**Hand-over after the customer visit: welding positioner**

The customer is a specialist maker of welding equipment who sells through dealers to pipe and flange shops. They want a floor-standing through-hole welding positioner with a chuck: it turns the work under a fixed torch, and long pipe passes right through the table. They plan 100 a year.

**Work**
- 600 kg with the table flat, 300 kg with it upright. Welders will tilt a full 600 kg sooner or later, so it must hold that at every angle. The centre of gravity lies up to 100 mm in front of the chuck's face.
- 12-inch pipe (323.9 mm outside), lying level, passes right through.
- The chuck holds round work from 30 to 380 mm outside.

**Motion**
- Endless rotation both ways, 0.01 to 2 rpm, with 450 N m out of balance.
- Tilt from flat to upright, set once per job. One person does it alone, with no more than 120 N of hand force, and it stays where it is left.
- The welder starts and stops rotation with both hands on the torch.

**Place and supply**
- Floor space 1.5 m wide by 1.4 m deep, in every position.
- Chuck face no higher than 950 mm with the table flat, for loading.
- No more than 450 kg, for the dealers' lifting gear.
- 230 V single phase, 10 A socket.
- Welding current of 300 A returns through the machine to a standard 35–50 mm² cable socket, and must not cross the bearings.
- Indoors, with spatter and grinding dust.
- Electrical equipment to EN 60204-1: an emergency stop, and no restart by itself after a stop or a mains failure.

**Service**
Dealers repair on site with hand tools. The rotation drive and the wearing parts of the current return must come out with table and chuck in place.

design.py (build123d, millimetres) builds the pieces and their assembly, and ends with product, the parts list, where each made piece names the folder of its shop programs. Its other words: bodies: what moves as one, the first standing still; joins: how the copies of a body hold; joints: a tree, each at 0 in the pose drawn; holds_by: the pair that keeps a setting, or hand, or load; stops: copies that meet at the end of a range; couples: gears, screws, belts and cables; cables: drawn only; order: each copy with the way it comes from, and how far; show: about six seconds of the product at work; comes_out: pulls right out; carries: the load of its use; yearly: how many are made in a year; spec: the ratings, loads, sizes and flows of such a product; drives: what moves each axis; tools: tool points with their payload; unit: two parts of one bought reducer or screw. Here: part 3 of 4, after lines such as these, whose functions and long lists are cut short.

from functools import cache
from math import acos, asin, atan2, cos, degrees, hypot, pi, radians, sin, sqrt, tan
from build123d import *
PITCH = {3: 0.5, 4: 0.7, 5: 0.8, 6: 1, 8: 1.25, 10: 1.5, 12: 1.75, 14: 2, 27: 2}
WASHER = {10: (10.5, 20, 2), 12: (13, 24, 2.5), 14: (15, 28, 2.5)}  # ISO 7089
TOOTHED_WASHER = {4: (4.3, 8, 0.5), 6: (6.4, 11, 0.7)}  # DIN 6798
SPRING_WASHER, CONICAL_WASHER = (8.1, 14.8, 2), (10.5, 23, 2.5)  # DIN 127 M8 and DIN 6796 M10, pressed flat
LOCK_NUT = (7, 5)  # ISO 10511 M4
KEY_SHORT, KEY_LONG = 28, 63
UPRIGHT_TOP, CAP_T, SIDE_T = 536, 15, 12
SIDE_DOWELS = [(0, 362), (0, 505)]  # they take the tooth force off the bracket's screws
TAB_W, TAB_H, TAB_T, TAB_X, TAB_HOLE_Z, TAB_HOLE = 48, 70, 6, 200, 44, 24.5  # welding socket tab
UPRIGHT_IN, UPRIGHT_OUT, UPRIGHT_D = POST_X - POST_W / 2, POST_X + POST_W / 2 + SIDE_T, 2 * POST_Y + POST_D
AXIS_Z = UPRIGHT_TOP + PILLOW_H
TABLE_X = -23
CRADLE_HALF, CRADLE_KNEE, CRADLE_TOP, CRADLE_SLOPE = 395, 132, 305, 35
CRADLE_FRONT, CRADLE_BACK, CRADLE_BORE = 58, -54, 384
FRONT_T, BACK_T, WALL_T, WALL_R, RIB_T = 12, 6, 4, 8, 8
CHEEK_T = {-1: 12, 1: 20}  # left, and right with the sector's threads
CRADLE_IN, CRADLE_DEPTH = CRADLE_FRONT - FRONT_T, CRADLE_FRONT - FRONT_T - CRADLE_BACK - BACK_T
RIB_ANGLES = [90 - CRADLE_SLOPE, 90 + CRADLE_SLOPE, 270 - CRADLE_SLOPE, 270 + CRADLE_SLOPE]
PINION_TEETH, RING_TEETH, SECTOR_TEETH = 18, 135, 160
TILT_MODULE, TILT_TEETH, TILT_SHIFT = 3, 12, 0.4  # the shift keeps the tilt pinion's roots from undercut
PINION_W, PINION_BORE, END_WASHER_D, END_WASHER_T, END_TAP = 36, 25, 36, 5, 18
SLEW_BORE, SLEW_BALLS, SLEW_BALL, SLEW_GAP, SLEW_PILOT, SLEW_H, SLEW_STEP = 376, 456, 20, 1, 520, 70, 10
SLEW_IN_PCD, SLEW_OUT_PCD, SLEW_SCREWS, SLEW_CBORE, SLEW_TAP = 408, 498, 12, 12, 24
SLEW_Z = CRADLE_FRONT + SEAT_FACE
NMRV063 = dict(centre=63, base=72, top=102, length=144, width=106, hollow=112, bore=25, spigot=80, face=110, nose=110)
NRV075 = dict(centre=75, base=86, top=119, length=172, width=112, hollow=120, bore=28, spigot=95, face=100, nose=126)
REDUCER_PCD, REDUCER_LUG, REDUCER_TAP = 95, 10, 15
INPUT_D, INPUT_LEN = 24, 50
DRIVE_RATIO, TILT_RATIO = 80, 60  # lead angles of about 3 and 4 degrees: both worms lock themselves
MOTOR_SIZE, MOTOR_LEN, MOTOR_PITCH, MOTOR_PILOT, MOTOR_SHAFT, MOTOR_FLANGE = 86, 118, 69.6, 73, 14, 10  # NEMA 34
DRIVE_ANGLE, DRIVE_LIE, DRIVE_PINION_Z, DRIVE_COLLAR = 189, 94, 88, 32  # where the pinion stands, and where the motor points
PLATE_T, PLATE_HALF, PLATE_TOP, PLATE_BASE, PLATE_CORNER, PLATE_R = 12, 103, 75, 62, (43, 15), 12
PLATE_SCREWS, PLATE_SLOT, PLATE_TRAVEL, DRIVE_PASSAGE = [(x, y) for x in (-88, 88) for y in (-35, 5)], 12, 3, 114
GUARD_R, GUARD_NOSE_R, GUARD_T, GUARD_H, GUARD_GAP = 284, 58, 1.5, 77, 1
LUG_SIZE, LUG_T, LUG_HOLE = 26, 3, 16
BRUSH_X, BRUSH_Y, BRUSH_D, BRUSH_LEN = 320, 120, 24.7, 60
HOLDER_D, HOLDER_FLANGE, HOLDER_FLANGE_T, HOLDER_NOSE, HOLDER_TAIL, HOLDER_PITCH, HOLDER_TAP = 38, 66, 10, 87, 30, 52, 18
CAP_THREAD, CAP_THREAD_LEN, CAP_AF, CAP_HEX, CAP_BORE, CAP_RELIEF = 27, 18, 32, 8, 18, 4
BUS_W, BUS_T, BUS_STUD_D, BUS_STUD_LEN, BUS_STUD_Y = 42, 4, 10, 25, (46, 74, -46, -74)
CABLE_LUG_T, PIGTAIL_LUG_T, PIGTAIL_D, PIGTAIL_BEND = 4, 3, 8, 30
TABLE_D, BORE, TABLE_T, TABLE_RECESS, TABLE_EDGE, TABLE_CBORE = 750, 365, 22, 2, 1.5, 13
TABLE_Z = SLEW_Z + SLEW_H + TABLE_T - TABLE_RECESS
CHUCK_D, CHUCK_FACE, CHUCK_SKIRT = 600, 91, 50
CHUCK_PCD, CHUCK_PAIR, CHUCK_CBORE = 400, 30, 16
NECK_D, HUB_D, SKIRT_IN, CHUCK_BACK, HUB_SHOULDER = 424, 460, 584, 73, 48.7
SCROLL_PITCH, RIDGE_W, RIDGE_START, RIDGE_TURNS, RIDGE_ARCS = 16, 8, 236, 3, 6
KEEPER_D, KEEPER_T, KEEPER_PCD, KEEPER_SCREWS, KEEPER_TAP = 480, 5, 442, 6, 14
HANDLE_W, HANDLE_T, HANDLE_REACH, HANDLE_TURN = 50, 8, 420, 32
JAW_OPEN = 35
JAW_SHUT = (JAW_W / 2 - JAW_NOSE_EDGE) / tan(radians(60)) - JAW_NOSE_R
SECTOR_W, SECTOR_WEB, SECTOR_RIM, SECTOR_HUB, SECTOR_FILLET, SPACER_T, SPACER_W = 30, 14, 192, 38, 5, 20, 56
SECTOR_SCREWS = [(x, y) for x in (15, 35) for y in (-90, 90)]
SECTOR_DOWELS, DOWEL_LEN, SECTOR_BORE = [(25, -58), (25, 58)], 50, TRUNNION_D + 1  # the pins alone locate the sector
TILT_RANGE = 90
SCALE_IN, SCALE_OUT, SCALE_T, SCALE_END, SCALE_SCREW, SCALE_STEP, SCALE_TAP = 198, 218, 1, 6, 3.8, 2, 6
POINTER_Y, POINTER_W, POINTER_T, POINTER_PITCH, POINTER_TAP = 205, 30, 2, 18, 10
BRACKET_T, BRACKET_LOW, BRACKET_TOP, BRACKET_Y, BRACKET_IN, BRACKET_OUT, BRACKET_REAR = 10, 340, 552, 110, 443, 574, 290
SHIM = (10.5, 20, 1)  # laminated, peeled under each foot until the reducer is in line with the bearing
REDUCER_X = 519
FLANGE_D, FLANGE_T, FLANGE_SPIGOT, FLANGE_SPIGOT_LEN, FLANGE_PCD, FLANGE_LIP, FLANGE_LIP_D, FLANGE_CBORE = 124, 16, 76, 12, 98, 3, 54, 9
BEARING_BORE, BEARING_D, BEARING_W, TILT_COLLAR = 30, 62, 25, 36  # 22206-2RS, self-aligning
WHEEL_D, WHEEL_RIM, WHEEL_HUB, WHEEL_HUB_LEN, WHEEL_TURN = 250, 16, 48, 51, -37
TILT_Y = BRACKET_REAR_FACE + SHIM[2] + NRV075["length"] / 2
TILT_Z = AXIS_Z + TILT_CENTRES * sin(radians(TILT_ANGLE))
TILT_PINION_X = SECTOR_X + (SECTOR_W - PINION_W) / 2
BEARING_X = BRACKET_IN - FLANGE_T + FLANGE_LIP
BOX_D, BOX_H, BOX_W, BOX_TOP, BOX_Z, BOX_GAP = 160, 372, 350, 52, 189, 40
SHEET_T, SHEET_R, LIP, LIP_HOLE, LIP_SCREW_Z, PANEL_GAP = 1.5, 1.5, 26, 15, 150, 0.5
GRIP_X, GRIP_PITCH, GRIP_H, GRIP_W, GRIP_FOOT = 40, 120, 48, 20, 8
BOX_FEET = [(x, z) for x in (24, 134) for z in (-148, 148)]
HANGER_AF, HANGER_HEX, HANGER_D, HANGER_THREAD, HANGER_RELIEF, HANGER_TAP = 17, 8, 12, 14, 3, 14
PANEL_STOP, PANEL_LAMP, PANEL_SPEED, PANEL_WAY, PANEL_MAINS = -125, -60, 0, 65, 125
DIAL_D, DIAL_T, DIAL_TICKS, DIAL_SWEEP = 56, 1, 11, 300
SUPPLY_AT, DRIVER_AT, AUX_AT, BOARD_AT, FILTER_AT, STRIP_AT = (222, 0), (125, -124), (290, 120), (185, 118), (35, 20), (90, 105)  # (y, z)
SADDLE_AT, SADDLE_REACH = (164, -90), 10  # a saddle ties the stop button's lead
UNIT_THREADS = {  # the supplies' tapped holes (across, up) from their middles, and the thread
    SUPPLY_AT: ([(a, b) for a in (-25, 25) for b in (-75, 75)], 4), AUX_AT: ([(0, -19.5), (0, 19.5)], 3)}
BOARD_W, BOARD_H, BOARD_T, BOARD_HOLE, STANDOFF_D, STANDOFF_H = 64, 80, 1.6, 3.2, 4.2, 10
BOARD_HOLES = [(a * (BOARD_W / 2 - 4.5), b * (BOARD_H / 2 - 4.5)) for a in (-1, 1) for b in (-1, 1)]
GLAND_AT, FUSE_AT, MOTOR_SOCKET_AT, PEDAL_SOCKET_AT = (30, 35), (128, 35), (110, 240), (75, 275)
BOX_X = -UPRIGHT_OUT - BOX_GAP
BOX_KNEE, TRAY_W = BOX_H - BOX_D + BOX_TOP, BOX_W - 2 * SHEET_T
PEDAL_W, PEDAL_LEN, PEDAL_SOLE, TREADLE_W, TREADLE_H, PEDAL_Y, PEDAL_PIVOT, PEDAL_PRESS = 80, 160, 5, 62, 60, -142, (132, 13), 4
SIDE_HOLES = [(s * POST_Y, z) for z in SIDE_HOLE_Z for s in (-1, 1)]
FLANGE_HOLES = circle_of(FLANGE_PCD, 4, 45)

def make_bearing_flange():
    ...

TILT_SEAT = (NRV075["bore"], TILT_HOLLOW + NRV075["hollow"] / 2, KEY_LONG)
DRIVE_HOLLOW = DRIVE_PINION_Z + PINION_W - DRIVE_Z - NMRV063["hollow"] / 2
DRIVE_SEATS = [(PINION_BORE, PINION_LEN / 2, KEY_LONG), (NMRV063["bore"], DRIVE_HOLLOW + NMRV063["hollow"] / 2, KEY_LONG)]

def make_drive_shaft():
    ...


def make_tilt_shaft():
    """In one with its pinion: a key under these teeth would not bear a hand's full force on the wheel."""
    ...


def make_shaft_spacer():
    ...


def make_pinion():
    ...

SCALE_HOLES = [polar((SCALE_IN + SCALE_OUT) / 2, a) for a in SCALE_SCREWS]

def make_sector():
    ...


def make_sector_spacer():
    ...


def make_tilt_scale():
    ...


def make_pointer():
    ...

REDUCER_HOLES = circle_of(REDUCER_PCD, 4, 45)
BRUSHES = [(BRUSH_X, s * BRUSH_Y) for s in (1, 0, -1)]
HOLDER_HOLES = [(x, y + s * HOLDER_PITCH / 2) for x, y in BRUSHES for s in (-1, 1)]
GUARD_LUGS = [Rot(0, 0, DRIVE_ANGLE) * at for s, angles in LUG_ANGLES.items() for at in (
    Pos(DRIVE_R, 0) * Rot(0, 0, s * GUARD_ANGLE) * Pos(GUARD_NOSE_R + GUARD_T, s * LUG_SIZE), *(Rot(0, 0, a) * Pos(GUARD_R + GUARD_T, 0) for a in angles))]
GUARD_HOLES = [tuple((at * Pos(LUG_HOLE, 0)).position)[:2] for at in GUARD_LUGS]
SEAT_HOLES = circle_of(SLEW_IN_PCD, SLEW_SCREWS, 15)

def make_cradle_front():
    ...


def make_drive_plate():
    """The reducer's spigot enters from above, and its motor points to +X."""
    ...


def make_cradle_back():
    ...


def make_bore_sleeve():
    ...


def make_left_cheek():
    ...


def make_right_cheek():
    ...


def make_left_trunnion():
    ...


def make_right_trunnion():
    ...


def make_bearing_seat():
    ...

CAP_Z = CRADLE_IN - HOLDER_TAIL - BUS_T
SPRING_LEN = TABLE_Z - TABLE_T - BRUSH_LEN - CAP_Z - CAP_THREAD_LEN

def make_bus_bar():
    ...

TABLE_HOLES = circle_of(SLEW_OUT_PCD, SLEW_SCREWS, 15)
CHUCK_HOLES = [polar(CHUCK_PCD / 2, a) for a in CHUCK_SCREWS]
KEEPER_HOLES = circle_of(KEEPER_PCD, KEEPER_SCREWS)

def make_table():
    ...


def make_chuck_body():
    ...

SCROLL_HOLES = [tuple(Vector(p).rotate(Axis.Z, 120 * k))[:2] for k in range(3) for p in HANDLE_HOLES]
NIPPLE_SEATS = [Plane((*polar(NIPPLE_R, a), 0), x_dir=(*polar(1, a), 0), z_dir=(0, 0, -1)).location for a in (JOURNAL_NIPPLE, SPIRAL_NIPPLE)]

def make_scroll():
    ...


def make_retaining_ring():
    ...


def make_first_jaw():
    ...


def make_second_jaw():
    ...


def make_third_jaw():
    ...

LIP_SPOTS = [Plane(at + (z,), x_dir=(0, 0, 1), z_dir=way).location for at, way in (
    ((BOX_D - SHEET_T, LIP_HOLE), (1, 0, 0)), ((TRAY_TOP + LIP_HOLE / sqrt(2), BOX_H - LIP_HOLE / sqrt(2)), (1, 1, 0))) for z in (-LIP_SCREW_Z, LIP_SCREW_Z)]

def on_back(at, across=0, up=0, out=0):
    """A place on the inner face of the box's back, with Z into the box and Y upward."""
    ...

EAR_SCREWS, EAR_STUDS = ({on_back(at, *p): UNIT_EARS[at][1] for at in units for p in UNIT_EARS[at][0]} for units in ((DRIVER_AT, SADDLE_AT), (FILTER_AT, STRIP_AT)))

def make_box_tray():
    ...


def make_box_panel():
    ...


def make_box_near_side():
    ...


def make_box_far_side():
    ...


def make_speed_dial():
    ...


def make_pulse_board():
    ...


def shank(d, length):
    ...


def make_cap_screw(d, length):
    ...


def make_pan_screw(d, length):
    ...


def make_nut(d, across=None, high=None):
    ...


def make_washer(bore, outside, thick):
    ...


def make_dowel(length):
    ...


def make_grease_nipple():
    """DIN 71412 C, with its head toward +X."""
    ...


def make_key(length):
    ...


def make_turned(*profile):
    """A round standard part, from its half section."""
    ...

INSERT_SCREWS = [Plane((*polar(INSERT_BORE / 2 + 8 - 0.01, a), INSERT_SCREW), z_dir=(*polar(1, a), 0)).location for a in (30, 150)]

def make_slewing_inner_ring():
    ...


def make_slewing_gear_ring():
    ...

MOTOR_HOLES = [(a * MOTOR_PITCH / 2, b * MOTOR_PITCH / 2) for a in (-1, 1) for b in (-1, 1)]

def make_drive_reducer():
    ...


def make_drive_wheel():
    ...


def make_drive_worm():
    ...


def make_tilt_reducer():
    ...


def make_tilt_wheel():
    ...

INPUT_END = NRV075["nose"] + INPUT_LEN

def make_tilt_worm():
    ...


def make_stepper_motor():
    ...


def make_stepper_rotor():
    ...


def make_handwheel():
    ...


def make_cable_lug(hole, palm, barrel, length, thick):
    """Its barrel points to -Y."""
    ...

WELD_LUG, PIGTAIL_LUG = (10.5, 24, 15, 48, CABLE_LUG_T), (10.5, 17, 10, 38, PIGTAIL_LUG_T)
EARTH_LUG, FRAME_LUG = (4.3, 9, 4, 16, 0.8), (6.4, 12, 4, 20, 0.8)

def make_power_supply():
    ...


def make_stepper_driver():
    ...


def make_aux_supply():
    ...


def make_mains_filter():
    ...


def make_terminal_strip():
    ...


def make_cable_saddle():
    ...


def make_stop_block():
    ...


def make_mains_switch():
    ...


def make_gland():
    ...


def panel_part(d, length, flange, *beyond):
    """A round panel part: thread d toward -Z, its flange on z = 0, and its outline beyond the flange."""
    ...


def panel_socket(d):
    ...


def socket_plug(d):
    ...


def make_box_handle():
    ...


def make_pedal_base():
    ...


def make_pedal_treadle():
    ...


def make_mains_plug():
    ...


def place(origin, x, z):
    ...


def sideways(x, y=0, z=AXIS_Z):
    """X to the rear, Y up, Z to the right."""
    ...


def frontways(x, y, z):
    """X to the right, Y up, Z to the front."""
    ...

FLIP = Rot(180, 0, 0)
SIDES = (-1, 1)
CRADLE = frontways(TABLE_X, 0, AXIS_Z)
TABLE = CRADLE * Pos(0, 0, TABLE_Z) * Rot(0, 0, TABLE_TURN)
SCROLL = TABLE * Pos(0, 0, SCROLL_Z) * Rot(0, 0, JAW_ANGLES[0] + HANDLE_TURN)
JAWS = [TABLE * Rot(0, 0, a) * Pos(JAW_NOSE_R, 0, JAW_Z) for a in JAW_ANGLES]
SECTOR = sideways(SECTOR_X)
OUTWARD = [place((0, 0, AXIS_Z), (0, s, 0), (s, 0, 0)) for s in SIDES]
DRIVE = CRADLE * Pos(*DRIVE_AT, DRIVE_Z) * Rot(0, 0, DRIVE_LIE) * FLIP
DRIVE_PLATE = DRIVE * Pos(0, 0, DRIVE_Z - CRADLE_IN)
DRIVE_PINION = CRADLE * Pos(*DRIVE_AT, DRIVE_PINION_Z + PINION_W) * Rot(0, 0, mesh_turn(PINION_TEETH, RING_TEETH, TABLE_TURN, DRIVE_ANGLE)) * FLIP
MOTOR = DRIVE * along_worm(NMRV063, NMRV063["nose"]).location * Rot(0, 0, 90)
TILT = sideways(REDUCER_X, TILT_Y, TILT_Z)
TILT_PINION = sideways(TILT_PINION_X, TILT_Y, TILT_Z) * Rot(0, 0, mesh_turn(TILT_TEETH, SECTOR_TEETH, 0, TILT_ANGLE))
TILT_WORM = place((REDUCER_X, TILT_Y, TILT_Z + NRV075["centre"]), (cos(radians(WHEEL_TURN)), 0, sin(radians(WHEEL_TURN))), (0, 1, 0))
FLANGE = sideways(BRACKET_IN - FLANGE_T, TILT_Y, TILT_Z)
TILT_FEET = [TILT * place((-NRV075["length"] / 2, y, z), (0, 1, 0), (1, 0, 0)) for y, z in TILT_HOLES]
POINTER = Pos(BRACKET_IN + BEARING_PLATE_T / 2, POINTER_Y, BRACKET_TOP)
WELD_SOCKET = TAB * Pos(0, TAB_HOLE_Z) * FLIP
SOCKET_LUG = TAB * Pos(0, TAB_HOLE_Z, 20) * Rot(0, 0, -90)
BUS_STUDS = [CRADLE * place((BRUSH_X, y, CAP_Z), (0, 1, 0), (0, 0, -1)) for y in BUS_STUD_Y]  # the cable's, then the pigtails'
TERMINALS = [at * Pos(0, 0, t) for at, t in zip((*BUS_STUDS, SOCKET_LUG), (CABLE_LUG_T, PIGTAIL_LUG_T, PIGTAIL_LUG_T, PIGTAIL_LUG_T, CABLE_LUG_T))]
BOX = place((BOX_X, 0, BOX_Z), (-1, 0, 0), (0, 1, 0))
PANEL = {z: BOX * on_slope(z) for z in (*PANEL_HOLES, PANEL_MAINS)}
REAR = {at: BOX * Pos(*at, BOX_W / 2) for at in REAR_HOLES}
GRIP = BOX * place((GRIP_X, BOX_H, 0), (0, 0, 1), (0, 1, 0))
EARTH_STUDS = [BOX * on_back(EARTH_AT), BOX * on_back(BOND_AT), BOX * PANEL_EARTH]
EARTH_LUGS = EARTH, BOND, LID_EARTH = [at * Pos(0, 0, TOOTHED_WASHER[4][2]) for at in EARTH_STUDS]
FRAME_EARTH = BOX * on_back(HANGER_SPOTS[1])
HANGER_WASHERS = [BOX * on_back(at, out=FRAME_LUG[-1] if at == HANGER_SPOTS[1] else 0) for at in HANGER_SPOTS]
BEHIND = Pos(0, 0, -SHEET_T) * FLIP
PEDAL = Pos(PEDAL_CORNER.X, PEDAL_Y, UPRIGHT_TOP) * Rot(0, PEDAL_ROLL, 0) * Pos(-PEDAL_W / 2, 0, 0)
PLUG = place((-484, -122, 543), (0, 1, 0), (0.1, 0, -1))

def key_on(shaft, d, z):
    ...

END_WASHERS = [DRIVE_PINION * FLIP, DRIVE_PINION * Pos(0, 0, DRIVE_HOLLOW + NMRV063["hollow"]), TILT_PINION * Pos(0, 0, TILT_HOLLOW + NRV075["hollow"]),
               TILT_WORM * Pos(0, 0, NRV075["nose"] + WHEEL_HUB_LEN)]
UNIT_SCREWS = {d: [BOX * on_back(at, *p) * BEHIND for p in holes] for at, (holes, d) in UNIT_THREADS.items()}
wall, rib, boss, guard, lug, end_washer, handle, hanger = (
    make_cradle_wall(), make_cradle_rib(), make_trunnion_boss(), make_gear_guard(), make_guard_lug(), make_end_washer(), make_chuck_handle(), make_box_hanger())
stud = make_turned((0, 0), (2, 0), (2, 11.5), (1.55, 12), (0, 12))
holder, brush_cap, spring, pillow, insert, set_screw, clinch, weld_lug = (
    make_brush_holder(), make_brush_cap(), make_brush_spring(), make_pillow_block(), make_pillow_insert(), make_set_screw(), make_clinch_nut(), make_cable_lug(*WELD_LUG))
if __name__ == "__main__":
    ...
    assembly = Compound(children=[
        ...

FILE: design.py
        *[sideways(UPRIGHT_OUT + BRACKET_T, y, z) * make_washer(*WASHER[12]) for y, z in SIDE_HOLES],  # Bracket washer
        *[sideways(UPRIGHT_OUT + BRACKET_T + WASHER[12][2], y, z) * make_cap_screw(12, 25) for y, z in SIDE_HOLES],  # Bracket screw
        *[sideways(UPRIGHT_OUT - SIDE_T, y, z) * make_dowel(SIDE_T + BRACKET_T) for y, z in SIDE_DOWELS],  # Bracket dowel
        TILT * make_tilt_reducer(),  # Tilt reducer-1
        TILT_PINION * Pos(0, 0, REDUCER_X - TILT_PINION_X) * make_tilt_wheel(),  # Tilt worm wheel-1
        TILT_WORM * make_tilt_worm(),  # Tilt worm-1
        *[at * FLIP * make_washer(*SHIM) for at in TILT_FEET],  # Reducer shim
        *[at * Pos(0, 0, REDUCER_LUG) * make_cap_screw(10, 25) for at in TILT_FEET],  # Tilt reducer screw
        TILT_WORM * Pos(0, 0, NRV075["nose"] + 1) * make_handwheel(),  # Handwheel-1
        TILT_PINION * make_tilt_shaft(),  # Tilt shaft-1
        sideways(BEARING_X + BEARING_W, TILT_Y, TILT_Z) * make_shaft_spacer(),  # Shaft spacer-1
        FLANGE * make_bearing_flange(),  # Bearing flange-1
        FLANGE * Pos(0, 0, FLANGE_LIP) * make_washer(40.4, BEARING_D, BEARING_W),  # Bearing outer ring-1
        FLANGE * Pos(0, 0, FLANGE_LIP) * make_washer(BEARING_BORE, 40.3, BEARING_W),  # Bearing inner ring-1
        *[FLANGE * Pos(*at, FLANGE_CBORE) * FLIP * make_cap_screw(8, 16) for at in FLANGE_HOLES],  # Flange screw
        DRIVE_PINION * make_pinion(),  # Pinion-1
        key_on(TILT_WORM, INPUT_D, INPUT_END - INPUT_LEN / 2) * make_key(KEY_SHORT),  # Short key-1
        *[key_on(shaft, d, z) * make_key(length) for shaft, (d, z, length) in zip((DRIVE_PINION, DRIVE_PINION, TILT_PINION), (*DRIVE_SEATS, TILT_SEAT))],  # Long key
        *[at * end_washer for at in END_WASHERS],  # End washer
        *[at * Pos(0, 0, END_WASHER_T) * make_washer(*SPRING_WASHER) for at in END_WASHERS],  # Spring washer
        *[at * Pos(0, 0, END_WASHER_T + SPRING_WASHER[2]) * make_cap_screw(8, 20) for at in END_WASHERS],  # End screw
        POINTER * make_pointer(),  # Pointer-1
        *[POINTER * Pos(0, s * POINTER_PITCH / 2, POINTER_T) * make_pan_screw(4, 10) for s in SIDES],  # Pointer screw

        CRADLE * Pos(0, 0, CRADLE_IN) * make_cradle_front(),  # Cradle front-1

        CRADLE * Pos(0, 0, CRADLE_BACK) * make_cradle_back(),  # Cradle back-1
        *[CRADLE * Pos(0, 0, CRADLE_BACK + BACK_T) * Rot(0, 0, a) * wall for a in (0, 180)],  # Cradle wall
        CRADLE * Pos(0, 0, CRADLE_BACK + BACK_T) * make_bore_sleeve(),  # Bore sleeve-1
        *[CRADLE * Rot(0, 0, a) * Pos(CRADLE_BORE / 2 + WALL_T, RIB_T / 2, CRADLE_BACK + BACK_T) * Rot(90, 0, 0) * rib for a in RIB_ANGLES],  # Cradle rib
        CRADLE * Pos(0, 0, CRADLE_FRONT) * make_bearing_seat(),  # Bearing seat-1
        sideways(TABLE_X - CRADLE_HALF) * make_left_cheek(),  # Left cheek-1
        sideways(TABLE_X + CRADLE_HALF - CHEEK_T[1]) * make_right_cheek(),  # Right cheek-1
        *[Pos(TABLE_X, 0, 0) * out * Pos(0, 0, CRADLE_HALF) * boss for out in OUTWARD],  # Trunnion boss
        Pos(TABLE_X, 0, 0) * OUTWARD[0] * Pos(0, 0, CRADLE_HALF - CHEEK_T[-1]) * make_left_trunnion(),  # Left trunnion-1
        Pos(TABLE_X, 0, 0) * OUTWARD[1] * Pos(0, 0, CRADLE_HALF - CHEEK_T[1]) * make_right_trunnion(),  # Right trunnion-1
        SECTOR * Pos(0, 0, -SPACER_T) * make_sector_spacer(),  # Sector spacer-1
        SECTOR * make_sector(),  # Sector-1
        *[SECTOR * Pos(*at, SECTOR_WEB) * make_cap_screw(12, 50) for at in SECTOR_SCREWS],  # Sector screw
        *[SECTOR * Pos(*at, SECTOR_WEB - DOWEL_LEN) * make_dowel(DOWEL_LEN) for at in SECTOR_DOWELS],  # Sector dowel
        SECTOR * Pos(0, 0, SECTOR_W) * make_tilt_scale(),  # Tilt scale-1
        *[SECTOR * Pos(*at, SECTOR_W + SCALE_T) * make_pan_screw(3, 5) for at in SCALE_HOLES],  # Scale screw

        DRIVE * make_drive_reducer(),  # Drive reducer-1
        DRIVE_PINION * Pos(0, 0, DRIVE_HOLLOW + NMRV063["hollow"] / 2) * make_drive_wheel(),  # Drive worm wheel-1
        MOTOR * Pos(0, 0, -NMRV063["nose"]) * make_drive_worm(),  # Drive worm-1
        MOTOR * make_stepper_motor(),  # Stepper motor-1
        MOTOR * make_stepper_rotor(),  # Stepper rotor-1
        *[MOTOR * Pos(*at, MOTOR_FLANGE) * make_cap_screw(5, 20) for at in MOTOR_HOLES],  # Motor screw
        DRIVE_PLATE * make_drive_plate(),  # Drive plate-1
        *[DRIVE_PLATE * Pos(*at) * FLIP * make_cap_screw(8, 25) for at in REDUCER_HOLES],  # Drive reducer screw
        *[DRIVE_PLATE * Pos(*at, PLATE_T) * make_washer(*WASHER[10]) for at in PLATE_SCREWS],  # Plate washer
        *[DRIVE_PLATE * Pos(*at, PLATE_T + WASHER[10][2]) * make_cap_screw(10, 25) for at in PLATE_SCREWS],  # Plate screw
        DRIVE_PINION * make_drive_shaft(),  # Drive shaft-1
        CRADLE * Pos(0, 0, SLEW_Z) * make_slewing_inner_ring(),  # Slewing inner ring-1
        TABLE * Pos(0, 0, SLEW_Z - TABLE_Z) * make_slewing_gear_ring(),  # Slewing gear ring-1
        *[CRADLE * Pos(*at, SLEW_Z + SLEW_H - SLEW_STEP - SLEW_CBORE) * make_cap_screw(12, 60) for at in SEAT_HOLES],  # Ring screw
        *[CRADLE * Pos(0, 0, CRADLE_FRONT) * Rot(0, 0, DRIVE_ANGLE) * at * guard for at in (Pos(), Pos(0, 0, GUARD_H) * FLIP)],  # Gear guard
        *[CRADLE * Pos(0, 0, CRADLE_FRONT) * at * lug for at in GUARD_LUGS],  # Guard lug
        *[CRADLE * Pos(*at, CRADLE_FRONT + LUG_T) * make_cap_screw(6, 12) for at in GUARD_HOLES],  # Guard screw

        *[CRADLE * Pos(*at, CRADLE_IN) * holder for at in BRUSHES],  # Brush holder
        *[CRADLE * Pos(*at, CRADLE_IN - HOLDER_FLANGE_T) * FLIP * make_cap_screw(5, 20) for at in HOLDER_HOLES],  # Holder screw
        *[CRADLE * Pos(*at, TABLE_Z - TABLE_T) * make_turned((0, 0), (BRUSH_D / 2 - 1, 0), (BRUSH_D / 2, -1), (BRUSH_D / 2, -BRUSH_LEN), (0, -BRUSH_LEN)) for at in BRUSHES],  # Carbon brush
        *[CRADLE * Pos(*at, CAP_Z + CAP_THREAD_LEN) * spring for at in BRUSHES],  # Brush spring
        *[CRADLE * Pos(*at, CAP_Z) * brush_cap for at in BRUSHES],  # Brush cap
        CRADLE * Pos(BRUSH_X, 0, CAP_Z) * make_bus_bar(),  # Bus bar-1
        *[at * Pos(0, 0, -BUS_T) * FLIP * make_turned(*shank(BUS_STUD_D, BUS_STUD_LEN), (8, 0), (8, 2.3), (0, 2.3)) for at in BUS_STUDS],  # Bus stud
        *[at * make_cable_lug(*PIGTAIL_LUG) for at in BUS_STUDS[1:]],  # Pigtail lug
        *[at * weld_lug for at in (BUS_STUDS[0], SOCKET_LUG)],  # Cable lug
        *[at * make_washer(*CONICAL_WASHER) for at in TERMINALS],  # Terminal washer
        *[at * Pos(0, 0, CONICAL_WASHER[2]) * make_nut(10) for at in TERMINALS],  # Terminal nut
        WELD_SOCKET * make_turned((0, -38), (5, -38), (5, -20), (12, -20), (12, 0), (19, 0), (19, 16), (6.5, 16), (6.5, -12), (0, -12)),  # Welding socket-1
        WELD_SOCKET * Pos(0, 0, -TAB_T) * FLIP * make_nut(24, 32, 8),  # Welding socket nut-1

        TABLE * make_table(),  # Table-1
        *[TABLE * Pos(*at, -TABLE_CBORE) * make_cap_screw(12, 25) for at in TABLE_HOLES],  # Table screw
        TABLE * make_chuck_body(),  # Chuck body-1
        *[TABLE * Pos(*at, CHUCK_FACE - CHUCK_CBORE) * make_cap_screw(12, 90) for at in CHUCK_HOLES],  # Chuck screw
        SCROLL * make_scroll(),  # Scroll-1
        *[SCROLL * at * make_grease_nipple() for at in NIPPLE_SEATS],  # Grease nipple
        TABLE * Pos(0, 0, HUB_SHOULDER - KEEPER_T) * make_retaining_ring(),  # Retaining ring-1
        *[TABLE * Pos(*at, HUB_SHOULDER - KEEPER_T) * FLIP * make_cap_screw(6, 16) for at in KEEPER_HOLES],  # Retaining screw
        *[SCROLL * Rot(0, 0, 120 * k) * Pos(0, 0, -HANDLE_T) * handle for k in range(3)],  # Chuck handle
        *[SCROLL * Pos(*at, -HANDLE_T) * FLIP * make_cap_screw(8, 16) for at in SCROLL_HOLES],  # Handle screw
        JAWS[0] * make_first_jaw(),  # First jaw-1
        JAWS[1] * make_second_jaw(),  # Second jaw-1
        JAWS[2] * make_third_jaw(),  # Third jaw-1

        *[OUTWARD[0] * Pos(y, z - AXIS_Z, UPRIGHT_OUT) * hanger for y, z in SIDE_HOLES],  # Box hanger
        FRAME_EARTH * make_cable_lug(*FRAME_LUG),  # Frame earth lug-1
        *[at * make_washer(*TOOTHED_WASHER[6]) for at in HANGER_WASHERS],  # Hanger washer
        *[at * Pos(0, 0, TOOTHED_WASHER[6][2]) * make_cap_screw(6, 12) for at in HANGER_WASHERS],  # Hanger screw
        BOX * make_box_tray(),  # Box tray-1
        frontways(BOX_X, -TRAY_W / 2, BOX_Z) * make_box_near_side(),  # Box near side-1
        BOX * Pos(0, 0, TRAY_W / 2) * make_box_far_side(),  # Box far side-1
        BOX * make_box_panel(),  # Box panel-1
        *[BOX * at * BEHIND * clinch for at in LIP_SPOTS],  # Clinch nut
        *[BOX * at * Pos(0, 0, SHEET_T) * make_pan_screw(4, 8) for at in LIP_SPOTS],  # Panel screw
        *[BOX * place((x, 0, z), (1, 0, 0), (0, 1, 0)) * make_turned((0, 0), (10, 0), (8.4, -10), (0, -10)) for x, z in BOX_FEET],  # Rubber foot
        GRIP * make_box_handle(),  # Box handle-1
        *[GRIP * Pos(s * GRIP_PITCH / 2, 0, GRIP_FOOT) * make_cap_screw(5, 16) for s in SIDES],  # Box handle screw
        *[GRIP * Pos(s * GRIP_PITCH / 2, 0, 0) * BEHIND * make_nut(5) for s in SIDES],  # Box handle nut
        BOX * on_back(SUPPLY_AT) * make_power_supply(),  # Power supply-1
        BOX * on_back(DRIVER_AT) * make_stepper_driver(),  # Stepper driver-1
        BOX * on_back(AUX_AT) * make_aux_supply(),  # Auxiliary supply-1
        BOX * on_back(FILTER_AT) * make_mains_filter(),  # Mains filter-1
        BOX * on_back(STRIP_AT) * make_terminal_strip(),  # Terminal strip-1
        *[at * make_cap_screw(4, 6) for at in UNIT_SCREWS[4]],  # Large unit screw
        *[at * make_cap_screw(3, 5) for at in UNIT_SCREWS[3]],  # Small unit screw
        BOX * on_back(SADDLE_AT) * make_cable_saddle(),  # Cable saddle-1
        *[BOX * at * BEHIND * make_pan_screw(4, 12) for at in EAR_SCREWS],  # Driver screw
        *[BOX * at * Pos(0, 0, -SHEET_T) * stud for at in EAR_STUDS],  # Unit stud
        *[BOX * at * Pos(0, 0, thick) * make_nut(4, *LOCK_NUT) for at, thick in (EAR_SCREWS | EAR_STUDS).items()],  # Unit nut
        *[BOX * on_back(BOARD_AT, *at, -SHEET_T) * make_washer(3, STANDOFF_D, STANDOFF_H) for at in BOARD_HOLES],  # Standoff
        BOX * on_back(BOARD_AT, out=STANDOFF_H - SHEET_T) * make_pulse_board(),  # Pulse board-1
        *[BOX * on_back(BOARD_AT, *at, STANDOFF_H - SHEET_T + BOARD_T) * make_pan_screw(3, 6) for at in BOARD_HOLES],  # Board screw
        *[at * Pos(0, 0, -SHEET_T) * stud for at in EARTH_STUDS],  # Earth stud
        *[at * make_washer(*TOOTHED_WASHER[4]) for at in EARTH_STUDS],  # Earth washer
        *[at * Rot(0, 0, 180) * make_cable_lug(*EARTH_LUG) for at in EARTH_LUGS],  # Earth lug
        *[at * Pos(0, 0, EARTH_LUG[-1]) * make_nut(4) for at in EARTH_LUGS],  # Earth nut
        REAR[GLAND_AT] * make_gland(),  # Cord gland-1
        REAR[FUSE_AT] * panel_part(12, 32, 16, (7, 2), (7, 11), (0, 11)),  # Fuse holder-1
        REAR[MOTOR_SOCKET_AT] * panel_socket(20),  # Motor socket-1
        REAR[MOTOR_SOCKET_AT] * socket_plug(20),  # Motor plug-1
        REAR[MOTOR_SOCKET_AT] * BEHIND * make_nut(20, 23, 3),  # Motor socket nut-1
        REAR[PEDAL_SOCKET_AT] * panel_socket(16),  # Pedal socket-1
        REAR[PEDAL_SOCKET_AT] * socket_plug(16),  # Pedal plug-1
        REAR[PEDAL_SOCKET_AT] * BEHIND * make_nut(16, 19, 3),  # Pedal socket nut-1
        REAR[GLAND_AT] * BEHIND * make_nut(16, 20, 4),  # Gland nut-1
        *[at * BEHIND * make_nut(12, 15, 3) for at in (REAR[FUSE_AT], PANEL[PANEL_WAY])],  # Panel nut
        PANEL[PANEL_STOP] * panel_part(22, 14, 30, (15, 12), (0, 12)),  # Stop button-1
        PANEL[PANEL_STOP] * Pos(0, 0, 12) * make_turned((0, 0), (13, 0), (13, 5), (20, 8), (20, 13), (14, 17), (0, 18)),  # Stop mushroom-1
        PANEL[PANEL_STOP] * Pos(0, 0, -SHEET_T) * make_stop_block(),  # Stop contact block-1
        PANEL[PANEL_LAMP] * panel_part(8, 18, 10, (2.5, 4), (0, 4)),  # Run lamp-1
        PANEL[PANEL_LAMP] * BEHIND * make_nut(8, 10, 2),  # Lamp nut-1
        PANEL[PANEL_SPEED] * make_speed_dial(),  # Speed dial-1
        PANEL[PANEL_SPEED] * Pos(0, 0, -SHEET_T) * make_turned((0, -14), (12, -14), (12, 0), (4.5, 0), (4.5, 7), (3, 7), (3, 19), (0, 19)),  # Speed potentiometer-1
        PANEL[PANEL_SPEED] * Pos(0, 0, DIAL_T) * make_nut(9, 12, 2),  # Potentiometer nut-1
        PANEL[PANEL_SPEED] * Pos(0, 0, 6) * make_turned((2.96, 0), (16, 0), (16, 2), (11, 4), (10, 16), (0, 16), (0, 11.5), (2.96, 11.5)),  # Speed knob-1
        PANEL[PANEL_WAY] * panel_part(12, 26, 16, (1.5, 2), (2.5, 18), (0, 19)),  # Direction switch-1
        PANEL[PANEL_MAINS] * make_mains_switch(),  # Mains switch-1
        PEDAL * make_pedal_base(),  # Pedal base-1
        PEDAL * make_pedal_treadle(),  # Pedal treadle-1
        PLUG * make_mains_plug(),  # Mains plug-1
    ])


# ================================================================ product
def n(piece, count=1, first=1):
    return [f"{piece}-{k}" for k in range(first, first + count)]


def spot(at, *point):
    return [round(v, 3) for v in (at * Pos(*point) if point else at).position]


def way(at, *vector):
    return [round(v, 5) for v in ((at * Pos(*vector)).position - at.position).normalized()]


def made(piece, material, finish, folder=None, **more):
    return {piece: {"folder": folder or piece.lower().replace(" ", "_"), "material": material, "finish": finish, **more}}


def unit(name, grams, finish, material="steel", *threads):
    return {"bought": name, "grams": grams, "finish": finish, "material": material, **({"threads": list(threads)} if threads else {})}


def thread(male, d, start, end, pitch=None):
    start, end = ([0, 0, p] if isinstance(p, (int, float)) else list(p) for p in (start, end))
    return {"male": male, "d": d, "pitch": pitch or PITCH[d], "from": start, "to": end}


def panel_nut(d, pitch, high):
    return unit(f"panel nut M{d}x{pitch}", round(d * high / 25, 1), "nickel", "brass", thread(False, d, 0, high, pitch))


def unit_threads(at, depth):
    holes, d = UNIT_THREADS[at]
    return [thread(False, d, (*p, 0), (*p, depth)) for p in holes]


def black(name):
    return {"bought": name, "finish": "blackened steel"}


def put(copies, toward=None, travel=None, **more):
    return {"put": [copies] if isinstance(copies, str) else copies, **({"from": list(toward), "travel": travel} if toward else {}), **more}


def group(name, *steps):
    return {"group": name, "steps": list(steps)}


def weld(*pairs):
    return [[a, b, "weld"] for a, b in pairs]


def cable(d, finish, *points):
    """Points are (body, place, point, direction)."""
    return {"d": d, "finish": finish, "through": [[body, spot(at, *p), way(at, *w)] for body, at, p, w in points]}


def wire(d, finish, start, end, *over):
    """A lead in the box between two terminals (place, point, way out), by way of points (x, y, z) of the box."""
    inside = [Vector(spot(BOX.inverse() * at, *p)) for at, p, _ in (start, end)]
    row = [inside[0], *map(Vector, over), inside[1]]
    between = [("frame", BOX, tuple(q), tuple(c - a)) for a, q, c in zip(row, row[1:], row[2:])]
    return cable(d, finish, ("frame", *start), *between, ("frame", *end[:2], [-v for v in end[2]]))


def hank(turns):
    loop = [((62, 20, 38), (0, 1, 0)), ((20, 65, 58), (-1, 0, 0.2)), ((-22, 32, 62), (0, -1, 0)), ((22, -10, 62), (1, 0, -0.3))]
    return [("frame", PEDAL, (x, y, z + 6 * k), toward) for k in range(turns) for (x, y, z), toward in loop]


def pigtail(at, lug):
    """From the brush down its spring and its cap, and to its lug in a loop that pays out as the brush wears."""
    x, y = at
    mouth, end = CAP_Z - CAP_HEX, Vector(spot(CRADLE.inverse() * lug, 0, -PIGTAIL_LUG[3], PIGTAIL_LUG[2] / 2))
    low = Vector(end.X - 8, y, mouth - PIGTAIL_BEND - 8)
    points = [((x, y, CAP_Z + CAP_THREAD_LEN + SPRING_LEN), BELOW), ((x, y, mouth), BELOW), (low, LEFT), ((low + end) / 2 - (PIGTAIL_BEND + 4, 0, 0), end - low), (end, RIGHT)]
    return cable(PIGTAIL_D, "copper", *(("cradle", CRADLE, tuple(p), tuple(w)) for p, w in points))


def terminal(at, across, up, out):
    return BOX * on_back(at), (across, up, out), (0, 0, 1)


def barrel(lug):
    return lug, (0, EARTH_LUG[3], EARTH_LUG[2] / 2), (0, 1, 0)


def behind(at, depth, across=0, up=0):
    return at, (across, up, -depth), (0, 0, -1)


S235, S355, C45, CRMO, DC01 = "mild steel S235", "structural steel S355", "steel C45", "alloy steel 42CrMo4", "steel DC01"
BLUE, BOX_BLUE, YELLOW, GREEN, BLACK = "#1446b4 paint", "#1f6fd0 paint", "#f2c010 paint", "#2fb5a0 paint", "blackened steel"
SLEWING = "four-point ball slewing ring 376 x 548 x 70, external gear module 4 with 135 teeth, lip seals"
DRIVE_REDUCER = f"worm gear reducer NMRV063, ratio {DRIVE_RATIO}, self-locking, 145 N m, NEMA 34 input"
TILT_REDUCER = f"worm gear reducer NRV075, ratio {TILT_RATIO}, self-locking, 200 N m"
STEPPER = "stepper motor NEMA 34, 86 x 118, two-phase 1.8 deg, 8.5 N m, 6 A, 4 mH"
TILT_BEARING = "sealed spherical roller bearing 22206-2RS, 30 x 62 x 25"
PILLOW, PEDAL_UNIT, STOP_UNIT = "pillow block bearing UCP208", "foot switch 250 V 10 A, sprung", "emergency stop button 22 mm, latching, 2 NC 10 A"
LEFT, RIGHT, FRONT, BACK, ABOVE, BELOW = (-1, 0, 0), (1, 0, 0), (0, -1, 0), (0, 1, 0), (0, 0, 1), (0, 0, -1)
WORLD, SLOPE_OUT, SLOPE_IN = Location(), (-1, 0, 1), (1, 0, -1)
BOARD_TOP = STANDOFF_H - SHEET_T + BOARD_T
BOARD_PLUGS = {"J1": (-14, 34), "J2": (26, -10), "J3": (26, 16), "J4": (-8, -34), "J5": (-27, 2), "J6": (12, -34)}  # supply, driver, speed, direction, pedal, lamp

product = {
    "name": "600 kg through-hole welding positioner with chuck",
    "yearly": 100,
    "pieces": {
        **made("Support block", S235, "#3c3c3c steel"),
        **{k: v for piece in ("Foot", "Base rail", "Rail cap", "Low cross tube", "Cross tube", "Post", "Side plate", "Cap plate", "Gusset", "Socket tab")
           for k, v in made(piece, S235, BLUE).items()},
        **{k: v for piece in ("Bracket side", "Bracket back", "Bracket rib", "Bearing plate", "Stop lug") for k, v in made(piece, S355, BLUE).items()},
        **{k: v for piece in ("Cradle front", "Cradle back", "Cradle wall", "Bore sleeve", "Cradle rib", "Bearing seat", "Left cheek", "Right cheek", "Trunnion boss",
                              "Guard lug") for k, v in made(piece, S235, YELLOW).items()},
        **{k: v for piece in ("Box tray", "Box near side", "Box far side", "Box panel") for k, v in made(piece, DC01, BOX_BLUE).items()},
        **{k: v for piece in ("First jaw", "Second jaw", "Third jaw") for k, v in made(piece, "ductile iron", BLACK).items()},
        **made("Gear guard", DC01, YELLOW), **made("Left trunnion", S355, "black paint"), **made("Right trunnion", S355, "black paint"),
        **made("Bearing flange", C45, BLACK), **made("Tilt shaft", CRMO, BLACK), **made("Drive shaft", CRMO, "steel"), **made("Pinion", C45, BLACK),
        **made("End washer", S235, BLACK), **made("Sector", C45, BLACK), **made("Sector spacer", S235, BLACK), **made("Drive plate", S235, BLACK),
        **made("Tilt scale", "aluminium 5052-H32", "aluminium"), **made("Pointer", "aluminium 5052-H32", "aluminium"), **made("Speed dial", "aluminium 5052-H32", "aluminium"),
        **made("Brush holder", "phenolic laminate", "#6b4226 plastic"), **made("Bus bar", "copper", "copper"), **made("Brush spring", "spring steel", "steel"),
        **made("Brush cap", "brass C360", "brass", threads=[thread(True, CAP_THREAD, CAP_RELIEF, CAP_THREAD_LEN)]),
        **made("Table", S235, BLACK), **made("Chuck body", "cast iron", GREEN, inside="#66706c steel"), **made("Scroll", C45, "steel"), **made("Retaining ring", S235, BLACK), **made("Chuck handle", S235, BLACK),
        **made("Box hanger", "free-cutting steel 11SMnPb30", BLACK, threads=[thread(True, 12, -HANGER_RELIEF, -HANGER_THREAD), thread(False, 6, BOX_GAP, BOX_GAP - HANGER_TAP)]),
        **made("Pulse board", "FR4", "green"), **made("Shaft spacer", C45, BLACK),

        "Foot bolt": black("ISO4017 M8x35"), "Foot nut": black("ISO4032 M8"), "Foot washer": unit("large washer ISO 7094 M8", 13, "zinc steel"),
        "Set screw": black("ISO4026 M8x8"), "Pillow washer": {"bought": "ISO7089 M14"}, "Pillow screw": black("ISO4762 M14x35"),
        "Bracket washer": black("ISO7089 M12"), "Bracket screw": black("ISO4762 M12x25"), "Tilt reducer screw": black("ISO4762 M10x25"), "Flange screw": black("ISO4762 M8x16"),
        "End screw": black("ISO4762 M8x20"), "Spring washer": unit("spring lock washer DIN 127 M8", 2, BLACK), "Pointer screw": {"bought": "ISO7045 M4x10"}, "Sector screw": black("ISO4762 M12x50"),
        "Sector dowel": unit("slotted spring pin ISO 8752 12x50", 28, BLACK), "Bracket dowel": unit("slotted spring pin ISO 8752 12x22", 12, BLACK), "Scale screw": {"bought": "ISO7045 M3x5"},
        "Reducer shim": unit("laminated shim 10.5 x 20 x 1, in layers of 0.05", 1.8, "steel"), "Plate washer": black("ISO7089 M10"), "Plate screw": black("ISO4762 M10x25"),
        "Grease nipple": unit("angled grease nipple DIN 71412 C M6", 9, "zinc steel", "steel", thread(True, 6, 0, -5)),
        "Bus stud": unit("knurled press-in bus bar stud M10x25", 20, "bronze", "phosphor bronze", thread(True, BUS_STUD_D, -BUS_T - 1, -BUS_STUD_LEN)),
        "Driver screw": {"bought": "ISO7045 M4x12"}, "Cable saddle": unit("screw-on saddle for a cable tie", 1, "white plastic", "PA6"),
        "Motor screw": black("ISO4762 M5x20"), "Drive reducer screw": black("ISO4762 M8x25"), "Ring screw": black("ISO4762 M12x60"),
        "Guard screw": black("ISO4762 M6x12"), "Holder screw": black("ISO4762 M5x20"), "Terminal washer": unit("conical spring washer DIN 6796 M10", 6.5, "zinc steel"), "Terminal nut": {"bought": "ISO4032 M10"},
        "Table screw": black("ISO4762 M12x25"), "Chuck screw": black("ISO4762 M12x90"), "Retaining screw": black("ISO4762 M6x16"), "Handle screw": black("ISO4762 M8x16"),
        "Hanger washer": unit("toothed lock washer DIN 6798 M6", 0.4, "zinc steel"), "Hanger screw": black("ISO4762 M6x12"), "Clinch nut": {"bought": "CLINCH M4"}, "Panel screw": {"bought": "ISO7045 M4x8"},
        "Rubber foot": {"bought": "FOOT 20x10"}, "Box handle screw": black("ISO4762 M5x16"), "Box handle nut": {"bought": "ISO4032 M5"},
        "Large unit screw": black("ISO4762 M4x6"), "Small unit screw": black("ISO4762 M3x5"), "Unit stud": {"bought": "STUD M4x12"}, "Unit nut": {"bought": "ISO10511 M4"},
        "Standoff": {"bought": "STANDOFF M3x10"}, "Board screw": {"bought": "ISO7045 M3x6"},
        "Earth stud": {"bought": "STUD M4x12"}, "Earth washer": unit("toothed lock washer DIN 6798 M4", 0.2, "zinc steel"), "Earth nut": {"bought": "ISO4032 M4"},
        "Cord gland": {"bought": "GLAND M16", "finish": "black plastic"}, "Mains switch": unit("two-pole no-volt release switch KJD17, 250 V 16 A, snap-in", 65, "black plastic", "PA6"),
        "Short key": unit(f"parallel key DIN 6885 A 8x7x{KEY_SHORT}", 12, "steel"), "Long key": unit(f"parallel key DIN 6885 A 8x7x{KEY_LONG}", 27, "steel"),

        "Pillow block": unit(PILLOW, 1550, "#b9bcbd steel", "cast iron"), "Pillow cap": unit("closed end cap for a 208 bearing housing", 16, "black plastic", "PP"),
        "Pillow insert": unit(PILLOW, 400, "steel", "steel", *(thread(False, 8, spot(at, 0, 0, -1.5), spot(at, 0, 0, -8)) for at in INSERT_SCREWS)),
        "Bearing outer ring": unit(TILT_BEARING, 240, "steel"), "Bearing inner ring": unit(TILT_BEARING, 100, "steel"),
        "Slewing inner ring": unit(SLEWING, 23000, "#6e6c68 steel"),
        "Slewing gear ring": unit(SLEWING, 27000, "#6e6c68 steel", "steel", *(thread(False, 12, (*at, SLEW_H), (*at, SLEW_H - SLEW_TAP)) for at in TABLE_HOLES)),
        "Tilt reducer": unit(TILT_REDUCER, 5000, "aluminium", "aluminium"), "Tilt worm wheel": unit(TILT_REDUCER, 2800, "bronze", "bronze"),
        "Tilt worm": unit(TILT_REDUCER, 1200, "steel", "steel", thread(False, 8, INPUT_END, INPUT_END - END_TAP)),
        "Drive reducer": unit(DRIVE_REDUCER, 3500, "aluminium", "aluminium",
                              *(thread(False, 8, (*at, -NMRV063["width"] / 2), (*at, REDUCER_TAP - NMRV063["width"] / 2)) for at in REDUCER_HOLES),
                              *(thread(False, 5, (NMRV063["nose"], NMRV063["centre"] + y, z), (NMRV063["nose"] - 14, NMRV063["centre"] + y, z)) for y, z in MOTOR_HOLES)),
        "Drive worm wheel": unit(DRIVE_REDUCER, 1900, "bronze", "bronze"), "Drive worm": unit(DRIVE_REDUCER, 800, "steel"),
        "Stepper motor": unit(STEPPER, 2700, "black paint"), "Stepper rotor": unit(STEPPER, 1100, "steel"),
        "Handwheel": unit(f"three-spoke handwheel {WHEEL_D} with handle, bore 24 keyed", 2100, "chrome", "cast iron"),
        "Carbon brush": unit("copper-graphite earthing brush 25 x 60 with a 25 mm2 pigtail, 150 A", 140, "#5a3a2c plastic", "copper"),  # sintered copper and graphite
        "Cable lug": unit("tubular cable lug 50 mm2 M10", 35, "tin", "copper"), "Pigtail lug": unit("narrow tubular cable lug 25 mm2 M10", 14, "tin", "copper"), "Earth lug": unit("ring terminal 1.5 mm2 M4", 1, "tin", "copper"),
        "Frame earth lug": unit("ring terminal 1.5 mm2 M6", 1.2, "tin", "copper"),
        "Welding socket": unit("insulated welding cable socket 35-50, 400 A", 110, "black plastic", "brass", thread(True, 24, 0, -20, 1.5), thread(True, 10, -20, -38)),
        "Welding socket nut": panel_nut(24, 1.5, 8),
        "Box handle": unit("bridge handle, 120 hole pitch", 55, "black plastic", "PA6"),
        "Power supply": unit("enclosed power supply 230 V to 80 V 6.2 A 500 W with fan", 950, "aluminium", "aluminium", *unit_threads(SUPPLY_AT, 8)),
        "Stepper driver": unit("microstepping driver DM860H, 24 to 110 V, 7.2 A set to 3.8 A, isolated inputs", 600, "black paint", "aluminium"),
        "Auxiliary supply": unit("enclosed power supply 230 V to 12 V 1.3 A 15 W", 130, "aluminium", "aluminium", *unit_threads(AUX_AT, 7)),
        "Mains filter": unit("mains filter 250 V 6 A", 90, "tin"),
        "Terminal strip": unit("covered terminal strip, six poles of which three are bridged, 15 A", 45, "black plastic", "PA6"),
        "Fuse holder": unit("panel fuse holder 5 x 20 with fuse T 5 A 250 V", 10, "black plastic", "PA6", thread(True, 12, 0, -12, 0.75)),
        "Motor socket": unit("keyed circular socket GX20, 5 pins, 10 A", 18, "nickel", "zinc", thread(True, 20, 0, -12, 1), thread(True, 20, 2, 8, 1)),
        "Motor plug": unit("keyed circular plug GX20, 5 pins, 10 A", 30, "nickel", "zinc", thread(False, 20, 2.5, 8, 1)),
        "Pedal socket": unit("keyed circular socket GX16, 2 pins", 10, "nickel", "zinc", thread(True, 16, 0, -12, 1), thread(True, 16, 2, 8, 1)),
        "Pedal plug": unit("keyed circular plug GX16, 2 pins", 18, "nickel", "zinc", thread(False, 16, 2.5, 8, 1)),
        "Motor socket nut": panel_nut(20, 1, 3), "Pedal socket nut": panel_nut(16, 1, 3), "Gland nut": panel_nut(16, 1.5, 4), "Panel nut": panel_nut(12, 0.75, 3),
        "Lamp nut": panel_nut(8, 0.75, 2), "Potentiometer nut": panel_nut(9, 0.75, 2),

        "Stop button": unit(STOP_UNIT, 15, "#f0b020 plastic", "PA6", thread(True, 22, 0, -14, 1)), "Stop mushroom": unit(STOP_UNIT, 12, "#d02030 plastic", "PA6"),
        "Stop contact block": unit("contact block 2 NC 250 V 10 A for a 22 mm stop button", 35, "black plastic", "PA6", thread(False, 22, 0, -16, 1)),
        "Run lamp": unit("panel LED 8 mm, green, 12 V 20 mA", 4, "green plastic", "PC", thread(True, 8, 0, -12, 0.75)),
        "Speed potentiometer": unit("potentiometer 10k, 24 mm, knurled 6 mm shaft", 20, "steel", "steel", thread(True, 9, 0, 7, 0.75)),
        "Speed knob": unit("skirted knob for a 6 mm shaft", 8, "black plastic", "ABS"),
        "Direction switch": unit("toggle switch 12 mm, on-off", 18, "nickel", "brass", thread(True, 12, 0, -12, 0.75)),
        "Pedal base": unit(PEDAL_UNIT, 240, "#f59a23 paint", "aluminium"), "Pedal treadle": unit(PEDAL_UNIT, 160, "#f59a23 paint", "aluminium"),
        "Mains plug": unit("moulded three-pin mains plug 250 V 10 A", 45, "black plastic", "PVC"),
    },
    "bodies": {
        "frame": n("Base rail", 2),
        "cradle": [
            "Cradle front-1", "Cradle back-1", *n("Cradle wall", 2), "Bore sleeve-1", *n("Cradle rib", 4), "Bearing seat-1", "Left cheek-1", "Right cheek-1", *n("Trunnion boss", 2),
            "Left trunnion-1", "Right trunnion-1", *n("Pillow insert", 2), *n("Set screw", 4), "Sector spacer-1", "Sector-1", *n("Sector screw", 4), *n("Sector dowel", 2),
            "Tilt scale-1", *n("Scale screw", 2), "Drive reducer-1", "Stepper motor-1", *n("Motor screw", 4), *n("Drive reducer screw", 4),
            "Drive plate-1", *n("Plate washer", 4), *n("Plate screw", 4),
            "Slewing inner ring-1", *n("Ring screw", SLEW_SCREWS), *n("Gear guard", 2), *n("Guard lug", 6), *n("Guard screw", 6), *n("Brush holder", 3), *n("Holder screw", 6),
            *n("Carbon brush", 3), *n("Brush spring", 3), *n("Brush cap", 3), "Bus bar-1", *n("Bus stud", 4), *n("Pigtail lug", 3), "Cable lug-1", *n("Terminal washer", 4), *n("Terminal nut", 4)],
        "table": ["Table-1", "Slewing gear ring-1", *n("Table screw", SLEW_SCREWS), "Chuck body-1", *n("Chuck screw", 6), "Retaining ring-1", *n("Retaining screw", KEEPER_SCREWS)],
        "scroll": ["Scroll-1", *n("Grease nipple", 2), *n("Chuck handle", 3), *n("Handle screw", 6)],
        "first jaw": ["First jaw-1"], "second jaw": ["Second jaw-1"], "third jaw": ["Third jaw-1"],
        "drive shaft": ["Drive shaft-1", "Drive worm wheel-1", "Pinion-1", *n("Long key", 2), *n("End washer", 2), *n("Spring washer", 2), *n("End screw", 2)],
        "motor rotor": ["Stepper rotor-1", "Drive worm-1"],
        "tilt shaft": ["Tilt shaft-1", "Tilt worm wheel-1", "Long key-3", "Bearing inner ring-1", "Shaft spacer-1", "End washer-3", "Spring washer-3", "End screw-3"],
        "handwheel": ["Handwheel-1", "Tilt worm-1", "Short key-1", "End washer-4", "Spring washer-4", "End screw-4"],
        "treadle": ["Pedal treadle-1"],
    },
    "joins": [
        *weld(*((f"Foot-{k}", f"Base rail-{2 - k % 2}") for k in range(1, 5)), *((f"Rail cap-{k}", f"Base rail-{2 - k % 2}") for k in range(1, 5))),
        *weld(*((f"Post-{k}", f"{other}-{2 - k % 2}") for k in range(1, 5) for other in ("Base rail", "Side plate", "Cap plate"))),
        *weld(*((f"Post-{k}", f"Cross tube-{(k + 1) // 2}") for k in range(1, 5))),
        *weld(*((f"Base rail-{k}", other) for k in (1, 2) for other in ("Low cross tube-1", f"Gusset-{k}", f"Side plate-{k}", *n("Cross tube", 2)))),
        *weld(*((f"Side plate-{k}", f"{other}-{k}") for k in (1, 2) for other in ("Gusset", "Cap plate")), ("Socket tab-1", "Cross tube-2")),
        *weld(("Bracket back-1", "Bracket side-1"), ("Bracket back-1", "Bracket rib-1"), ("Bracket side-1", "Bracket rib-1"), ("Bracket back-1", "Bearing plate-1"), ("Stop lug-1", "Bearing plate-1")),
        *weld(*(("Cradle front-1", other) for other in ("Bearing seat-1", *n("Cradle rib", 4)))),
        *weld(*((plate, other) for plate in ("Cradle front-1", "Cradle back-1") for other in (*n("Cradle wall", 2), "Bore sleeve-1", "Left cheek-1", "Right cheek-1"))),
        *weld(*((f"Cradle rib-{k}", other) for k in range(1, 5) for other in ("Bore sleeve-1", f"Cradle wall-{(k + 1) // 2}"))),
        *weld(*((cheek, other) for cheek in ("Left cheek-1", "Right cheek-1") for other in n("Cradle wall", 2))),
        *weld(*(pair for k, hand in ((1, "Left"), (2, "Right")) for pair in (
            (f"{hand} cheek-1", f"Trunnion boss-{k}"), (f"{hand} cheek-1", f"{hand} trunnion-1"), (f"Trunnion boss-{k}", f"{hand} trunnion-1")))),
        *weld(*((f"Gear guard-{1 + k // 3}", lug) for k, lug in enumerate(n("Guard lug", 6))), ("Box tray-1", "Box near side-1"), ("Box tray-1", "Box far side-1")),
        *([copy, "Sector-1", "press"] for copy in n("Sector dowel", 2)), *([copy, "Bracket side-1", "press"] for copy in n("Bracket dowel", 2)),
        ["Bearing inner ring-1", "Tilt shaft-1", "press"], ["Bearing outer ring-1", "Bearing flange-1", "press"], ["Pillow cap-1", "Pillow block-2", "press"],
        *([copy, "Bus bar-1", "press"] for copy in n("Bus stud", 4)),
        *([copy, "Box tray-1", "press"] for copy in (*n("Clinch nut", 4), *n("Standoff", 4), *n("Unit stud", 4), *n("Earth stud", 2))),
        *([copy, "Box tray-1", "glue"] for copy in n("Rubber foot", 4)),
        ["Earth stud-3", "Box panel-1", "press"], ["Speed knob-1", "Speed potentiometer-1", "press"], ["Mains switch-1", "Box panel-1", "snap"],
        *(["Pedal base-1", copy, "rests"] for copy in ("Box tray-1", "Side plate-1", "Pillow block-1")),
    ],
    "joints": [
        {"name": "tilt", "type": "hinge", "on": "frame", "moves": "cradle", "at": spot(CRADLE), "axis": LEFT, "range": [0, TILT_RANGE],
         "holds_by": ["Tilt reducer-1", "Tilt worm wheel-1"]},  # the reducer's worm locks itself in its wheel
        {"name": "rotation", "type": "hinge", "on": "cradle", "moves": "table", "at": spot(TABLE), "axis": FRONT},
        {"name": "scroll", "type": "hinge", "on": "table", "moves": "scroll", "at": spot(SCROLL), "axis": FRONT,
         "range": [-360 * JAW_OPEN / SCROLL_PITCH, round(-360 * JAW_SHUT / SCROLL_PITCH, 1)], "holds_by": ["Scroll-1", "First jaw-1"]},  # the spiral locks itself in all three jaws
        *({"name": name, "type": "slide", "on": "table", "moves": name, "at": spot(at), "axis": way(at, 1, 0, 0), "range": [round(JAW_SHUT, 2), JAW_OPEN], "comes_out": True}
          for name, at in zip(("first jaw", "second jaw", "third jaw"), JAWS)),
        {"name": "drive shaft", "type": "hinge", "on": "cradle", "moves": "drive shaft", "at": spot(DRIVE), "axis": FRONT},
        {"name": "motor rotor", "type": "hinge", "on": "cradle", "moves": "motor rotor", "at": spot(MOTOR), "axis": way(MOTOR, 0, 0, 1)},
        {"name": "tilt shaft", "type": "hinge", "on": "frame", "moves": "tilt shaft", "at": spot(TILT), "axis": LEFT},
        {"name": "handwheel", "type": "hinge", "on": "frame", "moves": "handwheel", "at": spot(TILT_WORM), "axis": BACK},
        {"name": "pedal", "type": "hinge", "on": "frame", "moves": "treadle", "at": spot(PEDAL, 0, *PEDAL_PIVOT), "axis": way(PEDAL, 1, 0, 0), "range": [0, PEDAL_PRESS],
         "holds_by": ["Pedal base-1", "Pedal treadle-1"]},  # the pedal's own spring lifts the treadle
    ],
    "stops": [
        *({"joint": "tilt", "at": at, "between": ["Sector-1", "Stop lug-1"]} for at in (0, TILT_RANGE)),
        {"joint": "pedal", "at": PEDAL_PRESS, "between": ["Pedal treadle-1", "Pedal base-1"]},
    ],
    "couples": [
        {"follows": "tilt shaft", "drive": "tilt", "ratio": -SECTOR_TEETH / TILT_TEETH, "between": ["Tilt shaft-1", "Sector-1"]},
        {"follows": "handwheel", "drive": "tilt shaft", "ratio": TILT_RATIO, "between": ["Tilt worm-1", "Tilt worm wheel-1"], "unit": True},
        {"follows": "drive shaft", "drive": "rotation", "ratio": -RING_TEETH / PINION_TEETH, "between": ["Pinion-1", "Slewing gear ring-1"]},
        {"follows": "motor rotor", "drive": "drive shaft", "ratio": DRIVE_RATIO, "between": ["Drive worm-1", "Drive worm wheel-1"], "unit": True},
        *({"follows": name.lower(), "drive": "scroll", "ratio": -SCROLL_PITCH / 360, "between": [f"{name}-1", "Scroll-1"]} for name in ("First jaw", "Second jaw", "Third jaw")),
    ],
    # At 2 rpm the motor gives 2.1 N m at 1200 rpm on 80 V; times 600 and an efficiency of 0.5 is 630 N m. The driver's 3.8 A limit it to 4 N m at low speed:
    # about 1000 N m at the table, and the reducer's rated 145 N m. Without power the worm holds: 450 N m bring 0.08 N m to the motor, whose detent is 0.2 N m.
    "drives": [{"joint": "rotation", "by": ["Stepper motor-1", "Stepper rotor-1"], "rated": 450, "peak": 1000, "speed": 12, "brake": False}],
    "tools": [{"on": "Chuck body-1", "at": spot(TABLE, 0, 0, 200), "payload_kg": 600}],  # the tilt drive bears this at every angle; work with the table upright is rated 300 kg
    # Rails: 230 V 3 A from the cord, through the fuse, the stop button, the no-volt release switch and the filter, to both supplies; 80 V 6.2 A from the power supply
    # to the driver; 12 V 1.3 A from the auxiliary supply, through the stop button's second contact, to the pulse board, which makes its own 5 V.
    # The stop button ends the steps at once and drops the switch, as a mains failure does: nothing runs again until the switch is set and the pedal pressed anew.
    # Stepper: driver (3.8 A), four-core lead, GX20 plug, screened cable 5 x 1 mm2 with the motor's earth. Driver inputs: board J2. Speed: J3. Direction: J4, read by
    # the controller. Pedal: GX16 plug and J5, on an isolated 12 V and an optocoupler. Lamp: J6. There is no brake, encoder or limit switch.
    # No two plugs of the board are alike: J1 (12 V) is a JST VH, J2 to J4 are JST XH of four, three and two poles, J5 is a Micro-Fit and J6 a JST PH.
    # Earth: the cord's core has a stud of its own in the box; a second stud feeds the filter, both supplies, the motor, the panel and, through a hanger, the frame.
    # Weld return, 300 A: table, three brushes, their 25 mm2 pigtails and lugs, bus bar, 50 mm2 cable, socket. It bypasses springs and caps. Holders and socket
    # insulate it from cradle and frame, so no welding current crosses the bearings.
    # The ten leads to the panel have service loops, so that they are wired and unplugged with the panel held clear of the box; its earth comes taut last
    "cables": [
        cable(7, "black rubber", ("frame", PLUG, (0, 0, 34), BELOW), ("frame", PLUG, (0, 0, 0), BELOW), ("frame", WORLD, (-478, -108, 600), (0, 0.2, 1)), ("frame", WORLD, (-510, -125, 648), (-0.6, -1, 0)),
              ("frame", WORLD, (-521, -190, 585), BELOW), ("frame", WORLD, (-526, -125, 520), BACK), ("frame", WORLD, (-526, 150, 520), BACK),
              ("frame", WORLD, (-545, 270, 370), BELOW), ("frame", REAR[GLAND_AT], (0, 0, 32), BELOW), ("frame", REAR[GLAND_AT], (0, 0, -12), BELOW)),  # mains cord 3 x 1 mm2
        wire(2.5, "brown plastic", behind(REAR[GLAND_AT], 12, 1), terminal(STRIP_AT, -28, -6, 16), (45, 55, 142)),
        wire(2.5, "blue plastic", behind(REAR[GLAND_AT], 12, 2), terminal(STRIP_AT, -17, -6, 16), (50, 55, 134)),
        wire(2.5, "green plastic", behind(REAR[GLAND_AT], 12, -1), barrel(EARTH), (24, 40, 146), (14, 68, 130)),  # earth, to its own stud
        wire(2.5, "green plastic", barrel(BOND), terminal(STRIP_AT, 6, -6, 16), (12, 62, 90), (29, 74, 94)),  # from the second stud to the bridged poles, and on from there
        wire(2.5, "green plastic", terminal(STRIP_AT, 28, -6, 16), terminal(FILTER_AT, -18, 0, 29), (46, 60, 60)),
        wire(2.5, "green plastic", terminal(STRIP_AT, 28, 6, 16), terminal(SUPPLY_AT, -20, -98, 28), (52, 108, 52)),
        wire(2.5, "green plastic", terminal(STRIP_AT, 6, 6, 16), terminal(AUX_AT, 22, -25, 28), (46, 130, 88), (48, 235, 84)),
        wire(2.5, "green plastic", terminal(STRIP_AT, 17, 6, 16), (FRAME_EARTH, (0, -FRAME_LUG[3], 2), (0, -1, 0)), (34, 115, 80), (10, 150, 71)),
